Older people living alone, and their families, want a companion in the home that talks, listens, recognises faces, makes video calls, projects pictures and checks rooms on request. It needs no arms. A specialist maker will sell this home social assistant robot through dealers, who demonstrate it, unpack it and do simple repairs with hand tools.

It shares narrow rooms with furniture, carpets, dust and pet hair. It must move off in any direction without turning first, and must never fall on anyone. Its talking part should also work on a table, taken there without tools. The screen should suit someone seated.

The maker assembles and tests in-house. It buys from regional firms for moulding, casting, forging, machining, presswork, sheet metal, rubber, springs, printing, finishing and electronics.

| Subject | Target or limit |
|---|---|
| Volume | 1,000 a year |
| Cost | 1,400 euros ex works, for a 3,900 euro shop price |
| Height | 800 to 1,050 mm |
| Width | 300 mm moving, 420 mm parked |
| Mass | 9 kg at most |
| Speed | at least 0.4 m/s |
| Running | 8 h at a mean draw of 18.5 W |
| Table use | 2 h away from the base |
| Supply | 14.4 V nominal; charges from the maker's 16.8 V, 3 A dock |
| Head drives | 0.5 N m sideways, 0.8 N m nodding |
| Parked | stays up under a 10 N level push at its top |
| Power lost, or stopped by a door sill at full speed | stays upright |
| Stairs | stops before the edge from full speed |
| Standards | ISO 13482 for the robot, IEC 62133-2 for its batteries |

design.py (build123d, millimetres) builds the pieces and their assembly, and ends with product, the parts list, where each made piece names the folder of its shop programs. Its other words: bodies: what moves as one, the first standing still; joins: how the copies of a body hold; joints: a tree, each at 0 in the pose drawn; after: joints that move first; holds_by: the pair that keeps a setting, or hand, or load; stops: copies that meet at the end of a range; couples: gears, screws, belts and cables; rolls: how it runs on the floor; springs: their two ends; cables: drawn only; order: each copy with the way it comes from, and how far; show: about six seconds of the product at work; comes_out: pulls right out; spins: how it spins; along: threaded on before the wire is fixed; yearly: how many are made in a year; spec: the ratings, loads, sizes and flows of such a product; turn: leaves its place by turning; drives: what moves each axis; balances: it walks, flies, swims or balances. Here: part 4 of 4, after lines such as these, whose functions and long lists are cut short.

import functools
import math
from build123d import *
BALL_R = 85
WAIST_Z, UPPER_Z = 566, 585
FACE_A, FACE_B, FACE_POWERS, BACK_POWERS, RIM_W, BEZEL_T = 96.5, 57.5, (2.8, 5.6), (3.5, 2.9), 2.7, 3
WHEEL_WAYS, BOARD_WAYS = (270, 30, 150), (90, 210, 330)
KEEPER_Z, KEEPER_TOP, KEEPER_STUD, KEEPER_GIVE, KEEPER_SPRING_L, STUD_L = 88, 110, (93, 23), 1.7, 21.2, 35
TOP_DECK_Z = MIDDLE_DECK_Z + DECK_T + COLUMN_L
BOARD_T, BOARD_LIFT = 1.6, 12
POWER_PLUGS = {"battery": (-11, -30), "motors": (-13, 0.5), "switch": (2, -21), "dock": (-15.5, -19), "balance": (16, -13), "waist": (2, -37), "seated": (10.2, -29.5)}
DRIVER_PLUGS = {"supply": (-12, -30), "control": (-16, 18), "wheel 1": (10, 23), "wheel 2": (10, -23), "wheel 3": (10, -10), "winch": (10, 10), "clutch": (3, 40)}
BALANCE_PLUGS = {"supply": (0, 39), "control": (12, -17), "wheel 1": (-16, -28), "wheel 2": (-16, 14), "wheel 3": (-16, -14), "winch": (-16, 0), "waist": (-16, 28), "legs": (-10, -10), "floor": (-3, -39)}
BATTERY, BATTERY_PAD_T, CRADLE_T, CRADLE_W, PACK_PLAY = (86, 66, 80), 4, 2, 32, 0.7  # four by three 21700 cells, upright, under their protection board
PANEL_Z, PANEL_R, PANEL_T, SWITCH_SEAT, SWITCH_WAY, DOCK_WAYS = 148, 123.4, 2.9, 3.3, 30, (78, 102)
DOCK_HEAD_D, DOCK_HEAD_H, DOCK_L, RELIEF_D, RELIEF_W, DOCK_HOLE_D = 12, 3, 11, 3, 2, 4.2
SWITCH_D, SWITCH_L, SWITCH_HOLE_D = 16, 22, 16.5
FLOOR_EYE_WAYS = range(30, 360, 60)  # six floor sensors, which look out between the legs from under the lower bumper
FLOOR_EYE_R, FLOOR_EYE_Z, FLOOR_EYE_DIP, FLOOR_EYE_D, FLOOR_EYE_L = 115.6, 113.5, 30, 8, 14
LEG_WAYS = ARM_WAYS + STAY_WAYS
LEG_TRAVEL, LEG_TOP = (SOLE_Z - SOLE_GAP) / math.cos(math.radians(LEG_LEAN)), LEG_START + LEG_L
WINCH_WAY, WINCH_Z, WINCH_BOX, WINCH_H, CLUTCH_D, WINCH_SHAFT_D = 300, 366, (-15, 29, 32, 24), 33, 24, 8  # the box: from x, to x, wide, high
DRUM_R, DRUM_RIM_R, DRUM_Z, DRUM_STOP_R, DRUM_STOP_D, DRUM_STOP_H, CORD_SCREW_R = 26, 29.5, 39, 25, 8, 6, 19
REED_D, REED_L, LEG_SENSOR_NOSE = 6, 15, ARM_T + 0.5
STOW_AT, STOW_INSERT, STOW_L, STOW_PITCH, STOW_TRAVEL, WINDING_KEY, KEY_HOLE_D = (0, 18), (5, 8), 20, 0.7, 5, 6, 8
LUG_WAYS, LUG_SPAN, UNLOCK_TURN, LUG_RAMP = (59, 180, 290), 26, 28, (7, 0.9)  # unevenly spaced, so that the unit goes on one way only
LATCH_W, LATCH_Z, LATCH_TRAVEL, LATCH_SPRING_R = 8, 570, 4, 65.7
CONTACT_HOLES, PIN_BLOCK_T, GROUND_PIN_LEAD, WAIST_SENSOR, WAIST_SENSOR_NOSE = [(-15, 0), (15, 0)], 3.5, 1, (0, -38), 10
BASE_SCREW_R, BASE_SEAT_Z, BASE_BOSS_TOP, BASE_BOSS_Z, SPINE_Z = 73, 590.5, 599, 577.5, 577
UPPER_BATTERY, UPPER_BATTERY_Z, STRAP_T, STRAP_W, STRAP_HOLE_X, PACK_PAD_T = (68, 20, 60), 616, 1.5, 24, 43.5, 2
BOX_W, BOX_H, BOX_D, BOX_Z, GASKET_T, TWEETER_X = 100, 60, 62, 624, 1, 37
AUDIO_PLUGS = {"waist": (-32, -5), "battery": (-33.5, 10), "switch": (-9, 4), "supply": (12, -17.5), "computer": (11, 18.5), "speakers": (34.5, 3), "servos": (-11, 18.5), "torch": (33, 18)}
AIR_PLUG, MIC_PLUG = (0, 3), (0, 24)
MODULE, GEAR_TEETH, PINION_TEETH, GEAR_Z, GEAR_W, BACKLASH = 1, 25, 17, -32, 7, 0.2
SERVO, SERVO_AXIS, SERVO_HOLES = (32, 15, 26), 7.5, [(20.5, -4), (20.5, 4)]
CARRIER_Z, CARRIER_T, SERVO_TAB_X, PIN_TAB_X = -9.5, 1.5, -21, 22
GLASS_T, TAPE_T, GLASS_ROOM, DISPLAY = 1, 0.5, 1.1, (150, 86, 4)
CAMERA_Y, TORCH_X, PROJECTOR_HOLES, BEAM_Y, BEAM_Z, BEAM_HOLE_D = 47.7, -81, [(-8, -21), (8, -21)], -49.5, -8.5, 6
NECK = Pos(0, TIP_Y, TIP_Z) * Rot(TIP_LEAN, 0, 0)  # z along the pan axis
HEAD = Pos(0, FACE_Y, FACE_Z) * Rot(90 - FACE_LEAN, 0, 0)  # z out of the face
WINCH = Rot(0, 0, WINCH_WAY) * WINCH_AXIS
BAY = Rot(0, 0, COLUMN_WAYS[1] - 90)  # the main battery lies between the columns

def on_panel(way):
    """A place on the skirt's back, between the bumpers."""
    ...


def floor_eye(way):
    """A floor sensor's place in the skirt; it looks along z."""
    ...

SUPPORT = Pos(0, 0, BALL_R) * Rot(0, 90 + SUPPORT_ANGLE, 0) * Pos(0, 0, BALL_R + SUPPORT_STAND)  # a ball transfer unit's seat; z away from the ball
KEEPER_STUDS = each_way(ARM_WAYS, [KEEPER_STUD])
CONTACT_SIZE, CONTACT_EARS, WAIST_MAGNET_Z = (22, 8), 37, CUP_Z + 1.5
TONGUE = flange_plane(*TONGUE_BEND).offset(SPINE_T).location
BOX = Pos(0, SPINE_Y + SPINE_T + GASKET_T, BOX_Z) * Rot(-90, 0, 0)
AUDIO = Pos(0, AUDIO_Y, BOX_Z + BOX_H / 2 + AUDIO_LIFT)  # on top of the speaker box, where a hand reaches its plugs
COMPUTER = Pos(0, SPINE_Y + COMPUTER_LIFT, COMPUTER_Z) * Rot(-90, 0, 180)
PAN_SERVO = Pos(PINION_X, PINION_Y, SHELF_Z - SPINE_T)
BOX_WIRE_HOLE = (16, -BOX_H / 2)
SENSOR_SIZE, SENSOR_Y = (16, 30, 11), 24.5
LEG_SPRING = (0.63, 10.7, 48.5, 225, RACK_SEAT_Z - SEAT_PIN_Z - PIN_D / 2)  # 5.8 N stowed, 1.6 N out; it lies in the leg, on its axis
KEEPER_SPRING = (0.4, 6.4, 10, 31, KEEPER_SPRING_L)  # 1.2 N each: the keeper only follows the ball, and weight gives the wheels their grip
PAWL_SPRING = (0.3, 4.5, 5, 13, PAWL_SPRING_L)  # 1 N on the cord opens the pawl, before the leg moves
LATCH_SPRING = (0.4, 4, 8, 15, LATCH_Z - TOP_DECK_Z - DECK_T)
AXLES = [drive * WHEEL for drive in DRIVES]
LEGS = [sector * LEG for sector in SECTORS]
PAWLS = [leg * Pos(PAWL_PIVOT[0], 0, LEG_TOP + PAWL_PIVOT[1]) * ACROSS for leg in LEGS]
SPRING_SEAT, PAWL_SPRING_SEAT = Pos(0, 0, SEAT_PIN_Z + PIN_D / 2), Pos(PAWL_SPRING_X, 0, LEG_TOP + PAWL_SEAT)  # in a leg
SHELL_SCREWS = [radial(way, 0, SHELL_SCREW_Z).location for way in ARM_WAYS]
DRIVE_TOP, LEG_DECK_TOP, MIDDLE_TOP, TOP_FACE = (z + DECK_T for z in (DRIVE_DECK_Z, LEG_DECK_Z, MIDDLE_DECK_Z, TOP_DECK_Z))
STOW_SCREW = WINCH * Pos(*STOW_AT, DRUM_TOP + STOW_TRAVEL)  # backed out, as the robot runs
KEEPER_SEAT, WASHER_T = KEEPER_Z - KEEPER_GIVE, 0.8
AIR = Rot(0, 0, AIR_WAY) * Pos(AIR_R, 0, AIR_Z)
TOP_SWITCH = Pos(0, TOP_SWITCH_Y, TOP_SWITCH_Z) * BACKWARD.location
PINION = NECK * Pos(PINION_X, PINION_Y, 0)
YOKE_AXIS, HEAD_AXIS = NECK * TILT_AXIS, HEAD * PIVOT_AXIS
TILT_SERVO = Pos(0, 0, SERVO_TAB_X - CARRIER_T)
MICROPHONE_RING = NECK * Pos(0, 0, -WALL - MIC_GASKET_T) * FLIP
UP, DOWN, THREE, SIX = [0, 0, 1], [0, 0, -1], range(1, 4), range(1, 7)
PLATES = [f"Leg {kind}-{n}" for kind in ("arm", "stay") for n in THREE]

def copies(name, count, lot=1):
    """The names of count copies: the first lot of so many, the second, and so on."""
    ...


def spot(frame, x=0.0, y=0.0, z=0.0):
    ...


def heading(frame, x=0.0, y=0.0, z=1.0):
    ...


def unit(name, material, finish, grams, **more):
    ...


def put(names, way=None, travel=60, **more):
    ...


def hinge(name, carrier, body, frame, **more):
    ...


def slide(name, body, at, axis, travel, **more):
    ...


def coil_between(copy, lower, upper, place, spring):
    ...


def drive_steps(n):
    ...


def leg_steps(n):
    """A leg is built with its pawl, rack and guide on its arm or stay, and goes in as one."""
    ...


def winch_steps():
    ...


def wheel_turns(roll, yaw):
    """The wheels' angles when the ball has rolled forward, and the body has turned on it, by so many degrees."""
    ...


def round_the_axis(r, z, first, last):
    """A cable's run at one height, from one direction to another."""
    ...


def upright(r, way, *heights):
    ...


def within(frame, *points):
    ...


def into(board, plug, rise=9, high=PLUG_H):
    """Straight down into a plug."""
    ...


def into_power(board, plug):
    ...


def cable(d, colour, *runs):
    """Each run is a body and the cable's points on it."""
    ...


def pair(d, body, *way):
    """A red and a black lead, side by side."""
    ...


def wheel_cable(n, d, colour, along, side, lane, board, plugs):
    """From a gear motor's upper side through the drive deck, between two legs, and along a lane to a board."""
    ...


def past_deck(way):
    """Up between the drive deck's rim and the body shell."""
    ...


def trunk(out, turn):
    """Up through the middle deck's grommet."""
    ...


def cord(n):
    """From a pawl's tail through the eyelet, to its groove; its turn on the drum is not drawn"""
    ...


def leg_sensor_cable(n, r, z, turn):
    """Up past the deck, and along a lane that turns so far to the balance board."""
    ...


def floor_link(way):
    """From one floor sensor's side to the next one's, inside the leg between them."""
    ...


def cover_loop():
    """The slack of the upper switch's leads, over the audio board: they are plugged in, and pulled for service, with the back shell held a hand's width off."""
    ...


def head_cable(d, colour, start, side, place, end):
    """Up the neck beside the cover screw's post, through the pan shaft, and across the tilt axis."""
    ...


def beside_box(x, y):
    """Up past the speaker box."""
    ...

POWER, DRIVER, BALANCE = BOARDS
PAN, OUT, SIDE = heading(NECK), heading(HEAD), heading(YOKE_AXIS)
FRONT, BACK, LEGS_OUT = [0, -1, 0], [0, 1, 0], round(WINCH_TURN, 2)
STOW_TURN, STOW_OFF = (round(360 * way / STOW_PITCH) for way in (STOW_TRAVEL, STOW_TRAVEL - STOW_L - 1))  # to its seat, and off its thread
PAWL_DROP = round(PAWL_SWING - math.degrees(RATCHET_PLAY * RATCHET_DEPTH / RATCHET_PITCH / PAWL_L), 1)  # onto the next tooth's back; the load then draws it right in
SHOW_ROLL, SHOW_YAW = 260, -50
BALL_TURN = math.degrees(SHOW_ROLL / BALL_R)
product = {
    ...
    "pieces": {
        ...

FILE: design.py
        "Tilt bearing outer": unit("ball bearing MR128ZZ 8 x 12 x 3.5", "steel", "steel", 0.6), "Tilt bearing inner": unit("ball bearing MR128ZZ 8 x 12 x 3.5", "steel", "steel", 0.4),
        "Circlip": unit("circlip DIN 471 14 x 1", "spring steel", "blackened steel", 0.6, flexible=True),
        "Grommet": unit("open grommet for a 14 mm hole in 3 mm sheet", "rubber", "black rubber", 0.5),
        "Trunk grommet": unit("open grommet for an 18 mm hole in 3 mm sheet", "rubber", "black rubber", 0.7),
        "Waist grommet": unit("open grommet for a 10 mm hole in 3 mm sheet", "rubber", "black rubber", 0.3),

        "Shaft liner": unit("silicone cable sleeve, 9 bore, 0.65 wall", "silicone", "white rubber", 0.9),
        "Keeper washer": unit("washer ISO 7093 M3", "steel", "zinc steel", 0.35),
        **{name: {"bought": size} for size, names in {
            "ISO4762 M2.5x6": ["Computer screw", "Sensor screw", "Servo screw", "Yoke screw", "Tilt pin screw"], "ISO4762 M2.5x8": ["Pin block screw"],
            "ISO4762 M3x6": ["Drum screw", "Strap screw"], "ISO4762 M3x8": ["Band screw", "Box screw"],
            "ISO4762 M3x25": ["Wheel screw"], "ISO4762 M4x8": ["Arm screw", "Winch bracket screw", "Cover screw"], "ISO4762 M4x10": ["Bracket screw"], "ISO4762 M4x12": ["Column screw", "Post screw"],
            "ISO4762 M4x20": ["Stow screw"], "INSERT M4x8": ["Stow insert"],
            "ISO7380 M2.5x4": ["Projector screw"], "ISO7380 M3x6": ["Horn screw"], "ISO7380 M3x8": ["Cradle screw", "Motor screw", "Winch screw"], "ISO7380 M4x12": ["Shell screw"],
            "ISO7045 M3x6": ["Board screw"], "ISO4026 M4x8": ["Hub set screw"], "ISO4032 M4": ["Contact nut"], "ISO10511 M3": ["Keeper nut"],
            "TAPPING 2.9x6.5": ["Cord screw"], "TAPPING 2.9x9.5": ["Boss screw", "Cap screw", "Base screw", "Spine screw", "Chest screw", "Head screw"], "TAPPING 2.9x13": ["Guide screw"],
            "CLINCH M2.5": ["Pin block nut", "Tilt pin nut"], "CLINCH M3": ["Cradle nut", "Band nut", "Box nut", "Strap nut"], "CLINCH M4": ["Arm nut", "Shell nut", "Winch bracket nut"],
            "STANDOFF M3x12": ["Board standoff"], "STANDOFF M2.5x8": ["Computer standoff"], "STANDOFF M4x25": ["Cover post"], "STUD M3x35": ["Keeper stud"],
            "ISO2338 1.5x8": ["Rack pin"], "ISO2338 2.5x14": ["Leg pin"], "MAGNET 4x2": ["Leg magnet", "Waist magnet"], "ORING 13.5x2.5": ["Buffer"]}.items() for name in names},
    },
    "bodies": {
        "frame": ["Drive deck-1"],
        "ball": [*copies("Ball shell", 2), *copies("Ball tread", 2), "Ball hoop-1"],
        **{f"wheel {n}": [f"Wheel motor shaft-{n}", f"Wheel hub-{n}", f"Hub set screw-{n}", f"Omni wheel-{n}", *copies("Omni roller", 10, n), *copies("Wheel screw", 3, n)] for n in THREE},
        "keeper": ["Keeper ring-1", "Wiper-1", *copies("Support ball", 3)],
        **{f"leg {n}": [f"{name}-{n}" for name in ("Leg", "Foot", "Leg pin", "Leg cap", "Leg magnet", "Buffer", "Pawl pin", "Pawl spring")] for n in SIX},
        **{f"pawl {n}": [f"Pawl-{n}"] for n in SIX},
        "winch": ["Winch shaft-1", "Drum-1", "Drum screw-1", *copies("Cord screw", 3), "Stow insert-1"],
        "stow screw": ["Stow screw-1"],
        "latch": ["Latch-1"],
        "upper unit": [
            "Upper base-1", "Chest shell-1", "Back shell-1", "Chest window-1", *copies("Base screw", 5), "Pad block-1", "Audio board-1", "Air board-1", *copies("Boss screw", 7), "Spine-1",
            *copies("Spine screw", 4), "Speaker box-1", "Box gasket-1", "Woofer-1", *copies("Tweeter", 2), *copies("Box nut", 4), *copies("Box screw", 4), "Upper battery-1",
            "Battery strap-1", *copies("Strap nut", 2), *copies("Strap screw", 2), "Computer-1", *copies("Computer standoff", 4), *copies("Computer screw", 4), "Depth sensor-1",
            *copies("Sensor screw", 2), "Cover post-1", "Cover screw-1", "Neck cap-1", *copies("Cap screw", 2), "Microphone gasket-1", "Microphone ring-1", *copies("Pan bearing outer", 2),
            "Servo-1", *copies("Servo screw", 2), *copies("Chest screw", 2), "Upper switch-1", "Switch nut-2", "Pack pad-1", "Waist magnet-1"],
        "pinion": ["Pan pinion-1", "Servo shaft-1", "Horn screw-1"],
        "yoke": ["Pan shaft-1", "Shaft liner-1", "Pan gear-1", "Circlip-1", *copies("Pan bearing inner", 2), "Tilt yoke-1", *copies("Yoke screw", 4), "Tilt bearing outer-1", "Servo shaft-2", "Servo horn-1", "Horn screw-2"],
        "head": ["Head shell-1", "Head carrier-1", "Bezel-1", *copies("Head screw", 4), "Glass tape-1", "Face glass-1", "Display-1", "Camera-1", "Projector-1", *copies("Projector screw", 2), "Torch-1",
                 "Servo-2", *copies("Servo screw", 2, 2), "Tilt pin-1", *copies("Tilt pin nut", 2), *copies("Tilt pin screw", 2), "Tilt bearing inner-1"],
    },
    # Clinch nuts, studs and standoffs are pressed in, and the sheet flows into their undercut; their sizes show neither
    # Machine screws of the drives, the leg mechanism and the head's axes are set with thread-locker, which is not listed
    "joins": [
        *[join for n in (1, 2) for join in ([f"Ball tread-{n}", f"Ball shell-{n}", "overmould"], ["Ball hoop-1", f"Ball shell-{n}", "glue"])],
        ["Ball tread-1", "Ball tread-2", "glue"],  # with a cold-curing rubber cement
        ["Drum-1", "Stow insert-1", "overmould"],
        *[[copy, PLATES[n - 1], "press"] for n in SIX for copy in copies("Arm nut", 2, n)],
        *[[f"{name}-{n}", f"Leg arm-{n}", "press"] for n in THREE for name in ("Shell nut", "Keeper stud")],
        *[[f"Buffer-{n}", f"Leg-{n}", "press"] for n in SIX],  # stretched on
        *[[f"{name}-{n}", f"{host}-{n}", "press"] for n in SIX for name, host in (("Foot", "Leg"), ("Leg pin", "Leg"), ("Pawl pin", "Leg"), ("Rack pin", "Rack"))],
        *[join for n in SIX for join in ([f"Leg magnet-{n}", f"Leg cap-{n}", "glue"], [f"Leg sensor-{n}", PLATES[n - 1], "glue"], [f"Floor sensor-{n}", "Skirt-1", "glue"])],
        *[[copy, host, "press"] for host, group in {
            "Keeper ring-1": copies("Support ball", 3), "Drive deck-1": copies("Board standoff", 9), "Battery cradle-1": copies("Cradle nut", 4),
            "Winch bracket-1": copies("Winch bracket nut", 2),
            "Top deck-1": copies("Band nut", 3) + copies("Pin block nut", 2), "Head carrier-1": copies("Tilt pin nut", 2),
            "Spine-1": copies("Box nut", 4) + copies("Strap nut", 2) + ["Cover post-1"] + copies("Computer standoff", 4),
            "Neck cap-1": copies("Pan bearing outer", 2), "Pan shaft-1": [*copies("Pan bearing inner", 2), "Shaft liner-1"], "Tilt yoke-1": ["Tilt bearing outer-1"]}.items() for copy in group],
        *[[copy, host, "glue"] for copy, host in (
            ("Wiper-1", "Keeper ring-1"), ("Battery pad-1", "Middle deck-1"), ("Pack pad-1", "Spine-1"), ("Chest window-1", "Chest shell-1"), ("Woofer-1", "Speaker box-1"), ("Tweeter-1", "Speaker box-1"),
            ("Tweeter-2", "Speaker box-1"), ("Microphone gasket-1", "Neck cap-1"), ("Microphone ring-1", "Microphone gasket-1"), ("Glass tape-1", "Bezel-1"), ("Face glass-1", "Glass tape-1"),
            ("Display-1", "Face glass-1"), ("Camera-1", "Bezel-1"), ("Torch-1", "Head carrier-1"), ("Servo horn-1", "Tilt yoke-1"),
            ("Eyelet-1", "Leg deck-1"), ("Waist sensor-1", "Top deck-1"), ("Waist magnet-1", "Upper base-1"))],
        ["Upper bumper-1", "Body shell-1", "snap"], ["Lower bumper-1", "Skirt-1", "snap"],  # stretched by hand over a rib
        ["Circlip-1", "Pan shaft-1", "snap"], ["Bezel-1", "Head carrier-1", "snap"],
    ],
    "joints": [
        {"name": "ball", "type": "ball", "on": "frame", "moves": "ball", "at": [0, 0, BALL_R], "axis": [1, 0, 0], "range": [-180, 180]},  # endless every way
        *[hinge(f"wheel {n}", "frame", f"wheel {n}", AXLES[n - 1]) for n in THREE],
        slide("keeper", "keeper", [0, 0, KEEPER_Z], DOWN, KEEPER_GIVE),
        # Here the six legs follow the drum, as they do when the robot parks on a level floor; when the clutch opens, each runs out and locks by itself
        hinge("winch", "frame", "winch", WINCH, range=[0, LEGS_OUT]),
        *[slide(f"leg {n}", f"leg {n}", spot(LEGS[n - 1]), heading(LEGS[n - 1], z=-1), LEG_TRAVEL) for n in SIX],
        *[hinge(f"pawl {n}", f"leg {n}", f"pawl {n}", PAWLS[n - 1], range=[-PAWL_DROP, 0], after={"winch": LEGS_OUT}) for n in SIX],
        # The stow screw is in for assembly, service and transport; a locking patch on its thread keeps it where it is set. The robot tries its legs before it balances, and so finds it left in
        {"name": "stow lock", "type": "screw", "on": "winch", "moves": "stow screw", "at": spot(STOW_SCREW), "axis": heading(WINCH, z=-1), "pitch": STOW_PITCH, "range": [STOW_OFF, STOW_TURN], "comes_out": True},
        slide("latch", "latch", [0, LATCH_SPRING_R, LATCH_Z], DOWN, LATCH_TRAVEL),
        {"name": "waist", "type": "turn-slide", "on": "frame", "moves": "upper unit", "at": [0, 0, UPPER_Z], "axis": UP, "range": {"turn": [0, UNLOCK_TURN], "slide": [0, 25]},
         "after": {"latch": LATCH_TRAVEL, "waist.turn": UNLOCK_TURN}, "comes_out": True, "holds_by": ["Latch-1", "Upper base-1"]},
        # The pan axis leans with the neck's tip, so it mostly cocks the head; the gaze is aimed by turning the body on its ball
        hinge("pan", "upper unit", "yoke", NECK, range=[-45, 45]),
        hinge("pinion", "upper unit", "pinion", PINION),
        hinge("tilt", "yoke", "head", YOKE_AXIS, range=[-20, 20]),
    ],
    "stops": [
        *[{"joint": f"leg {n}", "at": at, "between": [f"{moving}-{n}", f"{fixed}-{n}"]} for n in SIX for at, moving, fixed in ((0, "Leg pin", "Rack"), (round(LEG_TRAVEL, 2), "Buffer", "Leg guide"))],
        {"joint": "stow lock", "at": STOW_TURN, "between": ["Stow screw-1", "Drum-1"]},
        {"joint": "keeper", "at": KEEPER_GIVE, "between": ["Keeper ring-1", "Keeper washer-1"]},
        {"joint": "latch", "at": 0, "between": ["Latch-1", "Waist band-1"]}, {"joint": "latch", "at": LATCH_TRAVEL, "between": ["Latch-1", "Body shell-1"]},
    ],
    "couples": [
        {"follows": "pinion", "drive": "pan", "ratio": -GEAR_TEETH / PINION_TEETH, "between": ["Pan pinion-1", "Pan gear-1"]},
        *[{"follows": f"leg {n}", "drive": "winch", "ratio": math.radians(DRUM_R), "drum": "Drum-1", "cable": True} for n in SIX],
    ],
    "springs": [
        *[coil_between(f"Leg spring-{n}", f"leg {n}", "frame", LEGS[n - 1] * SPRING_SEAT, LEG_SPRING) for n in SIX],
        *[coil_between(f"Pawl spring-{n}", f"pawl {n}", f"leg {n}", LEGS[n - 1] * PAWL_SPRING_SEAT, PAWL_SPRING) for n in SIX],
        *[coil_between(f"Keeper spring-{n}", "frame", "keeper", Pos(*KEEPER_STUDS[n - 1], KEEPER_SEAT), KEEPER_SPRING) for n in THREE],
        coil_between("Latch spring-1", "frame", "latch", Pos(0, LATCH_SPRING_R, TOP_FACE), LATCH_SPRING),
    ],
    "drives": [
        *[{"joint": f"wheel {n}", "by": [f"Wheel motor-{n}", f"Wheel motor shaft-{n}"], "rated": 0.4, "peak": 1, "speed": 1800} for n in THREE],
        {"joint": "winch", "by": ["Winch-1", "Winch shaft-1"], "rated": 1.4, "peak": 2.1, "speed": 42},  # the six springs ask 0.9 N m, and 1.2 with the legs' weight and the friction of eyelet and guides
        {"joint": "pan", "by": ["Servo-1", "Servo shaft-1"], "rated": 0.5, "peak": 0.75, "speed": 90},  # the servo's limit is set to 0.55 N m, for the acetal gear
        # The saver bounds the tilt, whatever the servo is set to: a finger under the chin takes 12 N at the end of the range, and 20 N from a servo that runs away
        {"joint": "tilt", "by": ["Servo-2", "Servo shaft-2"], "rated": 0.8, "peak": 0.8, "speed": 60},
    ],
    "balances": True,
    # Supply rails
    #   Battery: main pack, 14.4 V, through the power board's 15 A fuse; the dock (16.8 V, 3 A) charges it through a Schottky diode.
    #   Motor rail: 14.4 V, 11 A peak, through the power board's 16 A relay, which the main switch and the balance board can each drop.
    #     It is precharged through 150 ohm before the relay closes, and the balance board reads it back, so that a welded contact is found.
    #   Behind the main switch, each with a fuse of its own: base logic, 14.4 V, 0.5 A (relay coil, 5 V converter; 3.3 V on the balance board), and the waist, 14.4 V, 4.5 A peak.
    #     The waist's feed passes a transistor that only the waist sensor turns on, so its pins are dead unless the upper unit is locked on; its data lines have resistors and clamps.
    #   Upper rail: the waist or the 10.8 V upper pack, through the upper switch, 3.5 A peak; 5 V, 2.5 A from the audio board for computer, display, camera, projector and sensors.
    #   Servo rail: the upper rail, through a transistor that the ARM line turns on. Off its base the audio board pulls that line up; on it the base rules it, so the main switch stops the head too.
    # Loads and their cables, in the order below; supplies and speakers are single red and black leads, the others sheathed cables of several cores
    #   Three wheel motors and the winch: one DRV8871 each on the driver board, pulsed to 12 V and limited to 3.2 A (winch 1 A). Encoders, the drum's angle sensor, the six
    #     leg sensors (leg fully out) and the six floor sensors: inputs of the balance board. The floor sensors see the floor all round to 650 from the axis, and take no echo
    #     for an edge; the balance board holds the speed to 0.4 m/s, and even from 0.5 the robot stops within 470, with their delay and the run to lean back. Only those that look ahead are awake.
    #   The winch's clutch: a transistor on the driver board, off unless driven, with a Zener clamp for a quick release. The balance board opens it at 4 degrees of lean, at low charge,
    #     or when the waist's link is lost. A stop takes away both its feed and its gate signal, and so fires the legs as it cuts the drives.
    #   Pan and tilt servos: one bus from the audio board, 0.8 A each at their limit. Woofer, tweeters and torch: audio board. Sensors, microphones, display and projector: computer.
    #   There are no brakes and no fan.
    # The cables are tied to the columns and the spine near each plug, and those to the skirt part at in-line plugs behind it; ties and in-line plugs are not drawn
    "cables": [
        *[cord(n) for n in SIX],  # braided UHMWPE, 600 N
        *pair(3.4, "frame", *within(BAY, (27, -BATTERY[1] / 2, 456), (27, -42, 454), (28, -53, 438)), *trunk(3, 0)[::-1], *upright(68, 92, 355), *upright(75, 78, 325), *into_power(POWER, POWER_PLUGS["battery"])),  # 2.5 mm2
        *pair(3.4, "frame", *into_power(POWER, POWER_PLUGS["motors"])[::-1], *round_the_axis(72, 307, 108, 170), *into_power(DRIVER, DRIVER_PLUGS["supply"])),
        *pair(2.4, "frame", *within(on_panel(SWITCH_WAY), (0, 0, -SWITCH_L), (4, -1, -SWITCH_L - 5), (16, -2, -SWITCH_L - 6)), *upright(109, SWITCH_WAY + 17, 163), *upright(114, SWITCH_WAY + 20, 195),
              *past_deck(SWITCH_WAY + 20), *round_the_axis(90, 305, 58, 68), *into_power(POWER, POWER_PLUGS["switch"])),  # 1 mm2
        *[cable(2, colour, ("frame", *within(on_panel(way), (0, 0, -DOCK_L), (0, 2, -DOCK_L - 6)), *upright(104, way + turn, 170), *past_deck(way + turn), *upright(86, last, 300), *into(POWER, POWER_PLUGS["dock"], 18)))
          for colour, way, turn, last in zip(("red", "black"), DOCK_WAYS, (8, -8), (84, 88))],
        cable(3, "grey", ("frame", *into(POWER, POWER_PLUGS["balance"], 16)[::-1], *round_the_axis(92, 313, 68, 10), *into(BALANCE, BALANCE_PLUGS["supply"]))),
        cable(3.5, "grey", ("frame", *into(DRIVER, DRIVER_PLUGS["control"], 12)[::-1], *round_the_axis(86, 306, 246, 304), *into(BALANCE, BALANCE_PLUGS["control"], 12))),
        *[wheel_cable(n, 4, "red", -68, 1, round_the_axis(*lane), DRIVER, DRIVER_PLUGS) for n, lane in zip(THREE, ((76, 316, 256, 238), (82, 318, 48, 182), (76, 314, 168, 190)))],
        *[wheel_cable(n, 2.5, "grey", -83, -1, round_the_axis(*lane), BALANCE, BALANCE_PLUGS) for n, lane in zip(THREE, ((66, 308, 280, 294), (66, 308, 16, -6), (68, 320, 166, 302)))],
        *[cable(d, colour, ("frame", *within(WINCH, (WINCH_BOX[1] + 20, y, 12), (WINCH_BOX[1] + 30, y, 12)), *upright(60, way, 356), *round_the_axis(*lane), *into(board, plugs[plug], 16)))
          for d, colour, y, way, lane, board, plugs, plug in ((2.5, "red", 5, 262, (78, 332, 248, 228), DRIVER, DRIVER_PLUGS, "winch"), (2.5, "black", 0, 266, (82, 330, 256, 244), DRIVER, DRIVER_PLUGS, "clutch"),
                                                              (2, "grey", -5, 276, (70, 334, 292, 320), BALANCE, BALANCE_PLUGS, "winch"))],
        *[leg_sensor_cable(n, *lane) for n, lane in zip(SIX, ((96, 303, -106), (96, 303, 104), (88, 304, 0), (94, 307, -120), (92, 299, 90), (90, 302, -9)))],
        *[floor_link(way) for way in FLOOR_EYE_WAYS[:-1]],
        cable(3, "grey", ("frame", *within(floor_eye(FLOOR_EYE_WAYS[-1]), (0, 0, -FLOOR_EYE_L), (0, 3, -FLOOR_EYE_L - 6)), *upright(95, 329, 145), *past_deck(320), *upright(92, 312, 303), *into(BALANCE, BALANCE_PLUGS["floor"], 16))),
        *pair(2.2, "frame", *into_power(POWER, POWER_PLUGS["waist"])[::-1], *upright(86, 72, 320), *upright(72, 102, 355), *trunk(-3, 3), (-6, 48, 485),
              (-1, 37.5, TOP_DECK_Z - 4), (-1, 36, TOP_FACE + 2), (-3, 28, TOP_FACE + 5), (-4, 12, TOP_FACE + 2), (-4, CONTACT_SIZE[1] / 2, TOP_FACE + 2)),
        cable(2, "grey", ("frame", *into(BALANCE, BALANCE_PLUGS["waist"], 14)[::-1], *round_the_axis(82, 330, 12, 62), *upright(66, 82, 362), *trunk(-3.5, -3), (1, 46, 485),
                          (2.5, 37.5, TOP_DECK_Z - 4), (2.5, 36, TOP_FACE + 2), (3, 28, TOP_FACE + 5), (4, 12, TOP_FACE + 2), (4, CONTACT_SIZE[1] / 2, TOP_FACE + 2))),
        cable(1.5, "black", ("frame", *into(POWER, POWER_PLUGS["seated"], 16)[::-1], *upright(88, 76, 322), *upright(72, 86, 362), *trunk(0, -6), (5, 49, 485), (5, 34, 512), (0, -24, 528),
                             *[(*WAIST_SENSOR, TOP_DECK_Z + WAIST_SENSOR_NOSE - REED_L - z) for z in (8, 0)])),
        *pair(2.2, "upper unit", (-6, 0, BASE_BOSS_Z + BOARD_T), (-7, 1, 584), (-16, 5, 588), (-45, 6, 589), *beside_box(-55, 7), (-52, 11, 684), (-42, 17, 698), *into_power(AUDIO, AUDIO_PLUGS["waist"])),
        cable(1.2, "white", ("upper unit", (0, 2, BASE_BOSS_Z + BOARD_T), (-1, 4, 584), (-14, 11, 588), (-45, 12, 589), *beside_box(-55, 13), (-51, 17, 684), (-42, 23, 697), *into_power(AUDIO, AUDIO_PLUGS["waist"]))),  # ARM
        cable(1.5, "grey", ("upper unit", (6, 0, BASE_BOSS_Z + BOARD_T), (5, -2, 584), (-8, -6, 588), (-45, -6, 589), *beside_box(-55, -6), *within(COMPUTER, (40, 10, 16), (25, 13, 15), (22, 13, 8)))),
        cable(4.5, "black", ("upper unit", (-UPPER_BATTERY[0] / 2, -31, 597), (-46, -30, 597), (-59, -18, 597), (-62, 4, 598), (-59, 24, 612), (-55, 27, 652), (-48, 31, 682), (-39, 35, 692), *into(AUDIO, AUDIO_PLUGS["battery"]))),
        *pair(2.2, "upper unit", *into_power(AUDIO, AUDIO_PLUGS["switch"])[::-1], *cover_loop(), *within(TOP_SWITCH, (-2, 0, -SWITCH_L - 8), (0, 0, -SWITCH_L))),
        *pair(1.8, "upper unit", *into(AUDIO, AUDIO_PLUGS["supply"])[::-1], (8, 12, 702), (-8, 14, 711), *within(COMPUTER, (21, 45, 18), (22, 45, 8))),  # 0.5 mm2
        cable(3, "black", ("upper unit", *into(AUDIO, AUDIO_PLUGS["computer"])[::-1], (12, 32, 692), (2, 19, 693), *within(COMPUTER, (18, 24, 24), (22, 24, 17), (22, 24, 8)))),
        *[lead for d, x, end in ((1.4, 0, [(6, -16, 12), (0, -15, BOX_D - 28)]), *[(1, 2.4 * side, [(24 * side, -16, 14), (TWEETER_X * side, 0, 40), (TWEETER_X * side, 0, BOX_D - 8)]) for side in (-1, 1)])
          for lead in pair(d, "upper unit", *into(AUDIO, AUDIO_PLUGS["speakers"], 6)[::-1], (41, 21 + x, 684), (45 + x, 4, 670), (34, -3 - x, 658.5), *within(BOX, (BOX_WIRE_HOLE[0] + x + 3, -35, 6), (BOX_WIRE_HOLE[0] + x, -31, 4), (BOX_WIRE_HOLE[0] + x, -26, 4), *end))],
        cable(2.5, "grey", ("upper unit", *into(AIR, AIR_PLUG)[::-1], (-22, 61, 640), (-22, 55, 675), (-22, 40, 698), *within(COMPUTER, (22, 35, 22), (22, 35, 8)))),
        cable(2, "grey", ("upper unit", *within(TONGUE, (SENSOR_SIZE[0] / 2, SENSOR_Y, 5), (18, SENSOR_Y, 4)), (36, -24, 688), (45, -17.5, 691), (43, -3, 702), *within(COMPUTER, (-24, 64, 17), (-17, 71, 14), (-16, 72, 8)))),
        cable(2, "grey", ("upper unit", *into(MICROPHONE_RING, MIC_PLUG, 6, 6)[::-1], (13, -28, 794), (20.5, -18, 787), (22, -4, 762), *within(COMPUTER, (-9, 76, 15), (-7, 72, 8)))),
        cable(3, "black", ("upper unit", *into(AUDIO, AUDIO_PLUGS["servos"])[::-1], (-16, 40, 704), (-10, 30, 728), (10, 24, 750), *within(NECK * PAN_SERVO, (16, 0, -SERVO[2] - 12), (14, 0, -SERVO[2])))),
        head_cable(2, "black", within(NECK * PAN_SERVO, (2, 0, -SERVO[2]), (2, -1, -SERVO[2] - 6)), 0, (-2.6, 1.5),
                   [*within(HEAD, (-8, 22, -24), (-14, 33, -22), (-26, 36, -21), (-37, 35, -22)), *within(HEAD_AXIS * TILT_SERVO, (SERVO[0] - SERVO_AXIS, 0, -20))]),
        head_cable(2.5, "black", within(COMPUTER, (0, 72, 8), (0, 74, 13)), -11, (0, -2.6), within(HEAD, (0, 3, -14), (0, 4, -GLASS_T - DISPLAY[2]))),
        head_cable(1.5, "grey", within(COMPUTER, (6, 72, 8), (5, 74, 13)), -11, (0, 3), within(HEAD, (0, 22, -21), (0, 42, -15), (0, CAMERA_Y - 1, -BEZEL_T - 4))),
        head_cable(1.5, "grey", within(COMPUTER, (12, 72, 8), (10, 74, 13)), -13, (2.8, 0.6), within(HEAD, (4, 6, -15), (4, 1, -8.5), (4, -5, -6.5), (4, -17.5, -6.5))),
        head_cable(1.2, "white", [*into(AUDIO, AUDIO_PLUGS["torch"])[::-1], (28, 32, 702), (24, 20, 720)], 14, (-2.8, -1.2),
                   within(HEAD, (-8, 21, -20), (-24, 36, -16), (-55, 30, -15), (-72, 5, -15), (TORCH_X + 1, 0, CARRIER_Z - 4.5))),
    ],
    "order": [
        put("Drive deck-1"), put(copies("Board standoff", 9), DOWN), put(copies("Grommet", 3), UP),
        put(copies("Post", 3), UP), put(copies("Post screw", 3), DOWN),
        *[step for n in THREE for step in ({"group": f"drive {n}", "steps": drive_steps(n)}, put(f"@drive {n}", DOWN, 180), put(copies("Bracket screw", 4, n), UP, 100))],
        {"group": "leg deck", "steps": [put("Leg deck-1"), put("Eyelet-1", DOWN), put(copies("Post", 3, 2), UP), put(copies("Post screw", 3, 2), DOWN),
                                        {"group": "winch", "steps": winch_steps()}, put("@winch", UP, 100), put(copies("Winch bracket screw", 2), DOWN)]},
        put("@leg deck", UP), put(copies("Post screw", 3, 3), UP, 100),
        *[step for n in SIX for step in ({"group": f"leg {n}", "steps": leg_steps(n)}, put(f"@leg {n}", heading(LEGS[n - 1], z=-1), 260), put(copies("Arm screw", 2, n), UP, 170),
                                         put(f"Rack pin-{n}", heading(LEGS[n - 1], y=1 if LEG_WAYS[n - 1] == 120 else -1, z=0), 40))],
        put(["Stow screw-1", *copies("Cord screw", 3)], heading(WINCH), 80),
        *[put(f"{name} board-1", UP, 150) for name in ("Power", "Driver", "Balance")], put(copies("Board screw", 9), UP, 150),
        {"group": "middle deck", "steps": [put("Middle deck-1"), put("Trunk grommet-1", UP), put("Battery pad-1", UP), put("Main battery-1", UP),
                                           {"group": "cradle", "steps": [put("Battery cradle-1"), put(copies("Cradle nut", 4), UP, 100)]}, put("@cradle", UP, 100), put(copies("Cradle screw", 4), DOWN),
                                           put(copies("Column", 3), UP, 100), put(copies("Column screw", 3), DOWN)]},
        put("@middle deck", UP), put(copies("Post screw", 3, 4), UP, 170),
        {"group": "top deck", "steps": [put("Top deck-1"), put("Waist grommet-1", UP), put([*copies("Band nut", 3), *copies("Pin block nut", 2), "Waist sensor-1"], DOWN), put("Pin block-1", UP), put(copies("Pin block screw", 2), UP)]},
        put("@top deck", UP), put(copies("Column screw", 3, 2), UP),
        {"group": "ball", "steps": [put("Ball shell-1"), put("Ball tread-1", UP, 90), put("Ball hoop-1", DOWN),
                                    {"group": "lower half", "steps": [put("Ball shell-2"), put("Ball tread-2", DOWN, 90)]}, put("@lower half", DOWN)]},
        put("@ball", DOWN, 110),
        {"group": "keeper", "steps": [put("Keeper ring-1"), *[put(f"Support ball-{n}", heading(Rot(0, 0, way) * SUPPORT, z=-1)) for n, way in enumerate(BOARD_WAYS, 1)], put("Wiper-1", UP)]},
        put("@keeper", DOWN, 120), put(copies("Keeper spring", 3), DOWN, 120), put(copies("Keeper washer", 3), DOWN, 100), put(copies("Keeper nut", 3), DOWN, 100),
        {"group": "skirt", "steps": [put("Skirt-1"), put("Main switch-1", heading(on_panel(SWITCH_WAY))), put("Switch nut-1", path=[heading(on_panel(SWITCH_WAY), z=-25), [0, 0, 50]]),
                                     *[step for n, way in enumerate(DOCK_WAYS, 1) for step in (put(f"Dock contact-{n}", heading(on_panel(way))), put(f"Contact nut-{n}", path=[heading(on_panel(way), z=-25), [0, 0, 50]]))],
                                     *[put(f"Floor sensor-{n}", heading(floor_eye(way))) for n, way in enumerate(FLOOR_EYE_WAYS, 1)], put("Lower bumper-1", DOWN, 120)]},
        put("@skirt", DOWN, 180), put("Body shell-1", UP, 420), put("Latch spring-1", UP), put("Latch-1", UP), put("Waist band-1", UP), put(copies("Band screw", 3), UP),
        *[put(f"Shell screw-{n}", heading(SHELL_SCREWS[n - 1])) for n in THREE], put("Upper bumper-1", UP, 440), *[put(f"Foot-{n}", heading(LEGS[n - 1], z=-1)) for n in SIX],
        {"group": "upper unit", "steps": [
            put("Upper base-1"), put(["Pad block-1", "Air board-1", "Waist magnet-1"], UP), put(copies("Boss screw", 4), UP),
            {"group": "spine", "steps": [
                put("Spine-1"), put(copies("Box nut", 4) + copies("Computer standoff", 4) + ["Cover post-1"], FRONT), put(copies("Strap nut", 2), BACK), put("Pack pad-1", FRONT),
                put("Depth sensor-1", heading(TONGUE)), put(copies("Sensor screw", 2), heading(TONGUE, z=-1)),
                put(["Servo-1", "Servo shaft-1"], heading(NECK, z=-1)), put(copies("Servo screw", 2), PAN), put("Pan pinion-1", PAN), put("Horn screw-1", PAN),
                {"group": "speakers", "steps": [put("Speaker box-1"), put(["Woofer-1", *copies("Tweeter", 2)], BACK)]},
                put("Box gasket-1", BACK), put("@speakers", BACK), put(copies("Box screw", 4), BACK, 90), put("Computer-1", BACK, 90), put(copies("Computer screw", 4), BACK, 90),
                put("Audio board-1", BACK, 90), put(copies("Boss screw", 7)[4:], UP, 180)]},
            put("@spine", UP), put(copies("Spine screw", 4), UP, 280),
            {"group": "upper battery", "steps": [put("Battery strap-1"), put("Upper battery-1", BACK)]},
            put("@upper battery", path=[[0, -2, 0], [0, 0, 8], [110, 0, 0]]), put(copies("Strap screw", 2), FRONT, 90),
            {"group": "chest", "steps": [put("Chest shell-1"), put("Chest window-1", BACK, 100)]}, put("@chest", FRONT, 120), put(copies("Base screw", 3), DOWN), put(copies("Chest screw", 2), BACK, 90),

            {"group": "pan unit", "steps": [
                put("Neck cap-1"), put("Microphone gasket-1", heading(NECK, z=-1)), put("Microphone ring-1", heading(NECK, z=-1)),
                {"group": "pan shaft", "steps": [put("Pan shaft-1"), put(["Pan bearing outer-1", "Pan bearing inner-1"], heading(NECK, z=-1))]}, put("@pan shaft", PAN),
                put(["Pan bearing outer-2", "Pan bearing inner-2"], heading(NECK, z=-1)),  # pressed by both rings at once, with the shaft's flange on the anvil
                put("Shaft liner-1", PAN), put("Pan gear-1", heading(NECK, z=-1)), put("Circlip-1", heading(NECK, z=-1)),
                {"group": "head", "steps": [
                    put("Head carrier-1"), put(copies("Tilt pin nut", 2), path=[heading(YOKE_AXIS, z=-6), heading(HEAD, z=-40)]),
                    {"group": "yoke", "steps": [put("Tilt yoke-1"), put(["Tilt bearing outer-1", "Tilt bearing inner-1"], SIDE), put("Servo horn-1", heading(YOKE_AXIS, z=-1))]},
                    put("@yoke", heading(HEAD, z=-1)), put(["Servo-2", "Servo shaft-2"], path=[heading(YOKE_AXIS, z=-10), heading(HEAD, z=-40)]), put(copies("Servo screw", 2, 2), SIDE, 130),
                    put("Horn screw-2", SIDE, 130), put("Tilt pin-1", SIDE, 90), put(copies("Tilt pin screw", 2), SIDE, 90),
                    put("Torch-1", heading(HEAD, z=-1)), put("Projector-1", OUT), put(copies("Projector screw", 2), heading(HEAD, z=-1)), put("Head shell-1", heading(HEAD, z=-1)), put(copies("Head screw", 4), OUT)]},
                put("@head", PAN), put(copies("Yoke screw", 4), PAN, 90),
                {"group": "face", "steps": [put("Bezel-1"), put("Camera-1", heading(HEAD, z=-1)), put("Glass tape-1", OUT),
                                            {"group": "screen", "steps": [put("Face glass-1"), put("Display-1", heading(HEAD, z=-1))]}, put("@screen", OUT)]}, put("@face", OUT)]},
            put("@pan unit", PAN), put(copies("Cap screw", 2), heading(NECK, z=-1), 140),
            {"group": "back", "steps": [put("Back shell-1"), put("Upper switch-1", BACK), put("Switch nut-2", FRONT, 90)]},
            put("@back", BACK, 140), put(copies("Base screw", 5)[3:], DOWN), put("Cover screw-1", BACK, 90)]},
        put("@upper unit", UP, turn={"at": [0, 0, UPPER_Z], "axis": UP, "angle": UNLOCK_TURN}, aside={"Latch-1": [0, 0, -LATCH_TRAVEL]}),
    ],
    "rolls": {"along": FRONT, "wheels": [["ball.turn", *copies("Ball tread", 2)]]},
    "spins": {"axis": UP, "at": [0, 0, 0]},
    "show": [
        {"move": {"roll": SHOW_ROLL, **wheel_turns(BALL_TURN, 0)}, "seconds": 1.5},
        {"move": {"spin": SHOW_YAW, **wheel_turns(BALL_TURN, SHOW_YAW)}, "seconds": 1},
        {"move": {"pan": 40, "tilt": -15}, "seconds": 0.8},
        {"move": {"pan": -40, "tilt": 15}, "seconds": 1.2},
        {"move": {"pan": 0, "tilt": 0, "spin": 0, **wheel_turns(BALL_TURN, 0)}, "seconds": 1},
        {"move": {"winch": LEGS_OUT}, "seconds": 0.8},
    ],
    "spec": {"size": [None, None, 914], "grams": 8300, "volts": 14.4, "watts": 18.5, "run_hours": 8, "loads": [{"joint": "pan", "newton_metres": 0.5}, {"joint": "tilt", "newton_metres": 0.8}]},
}
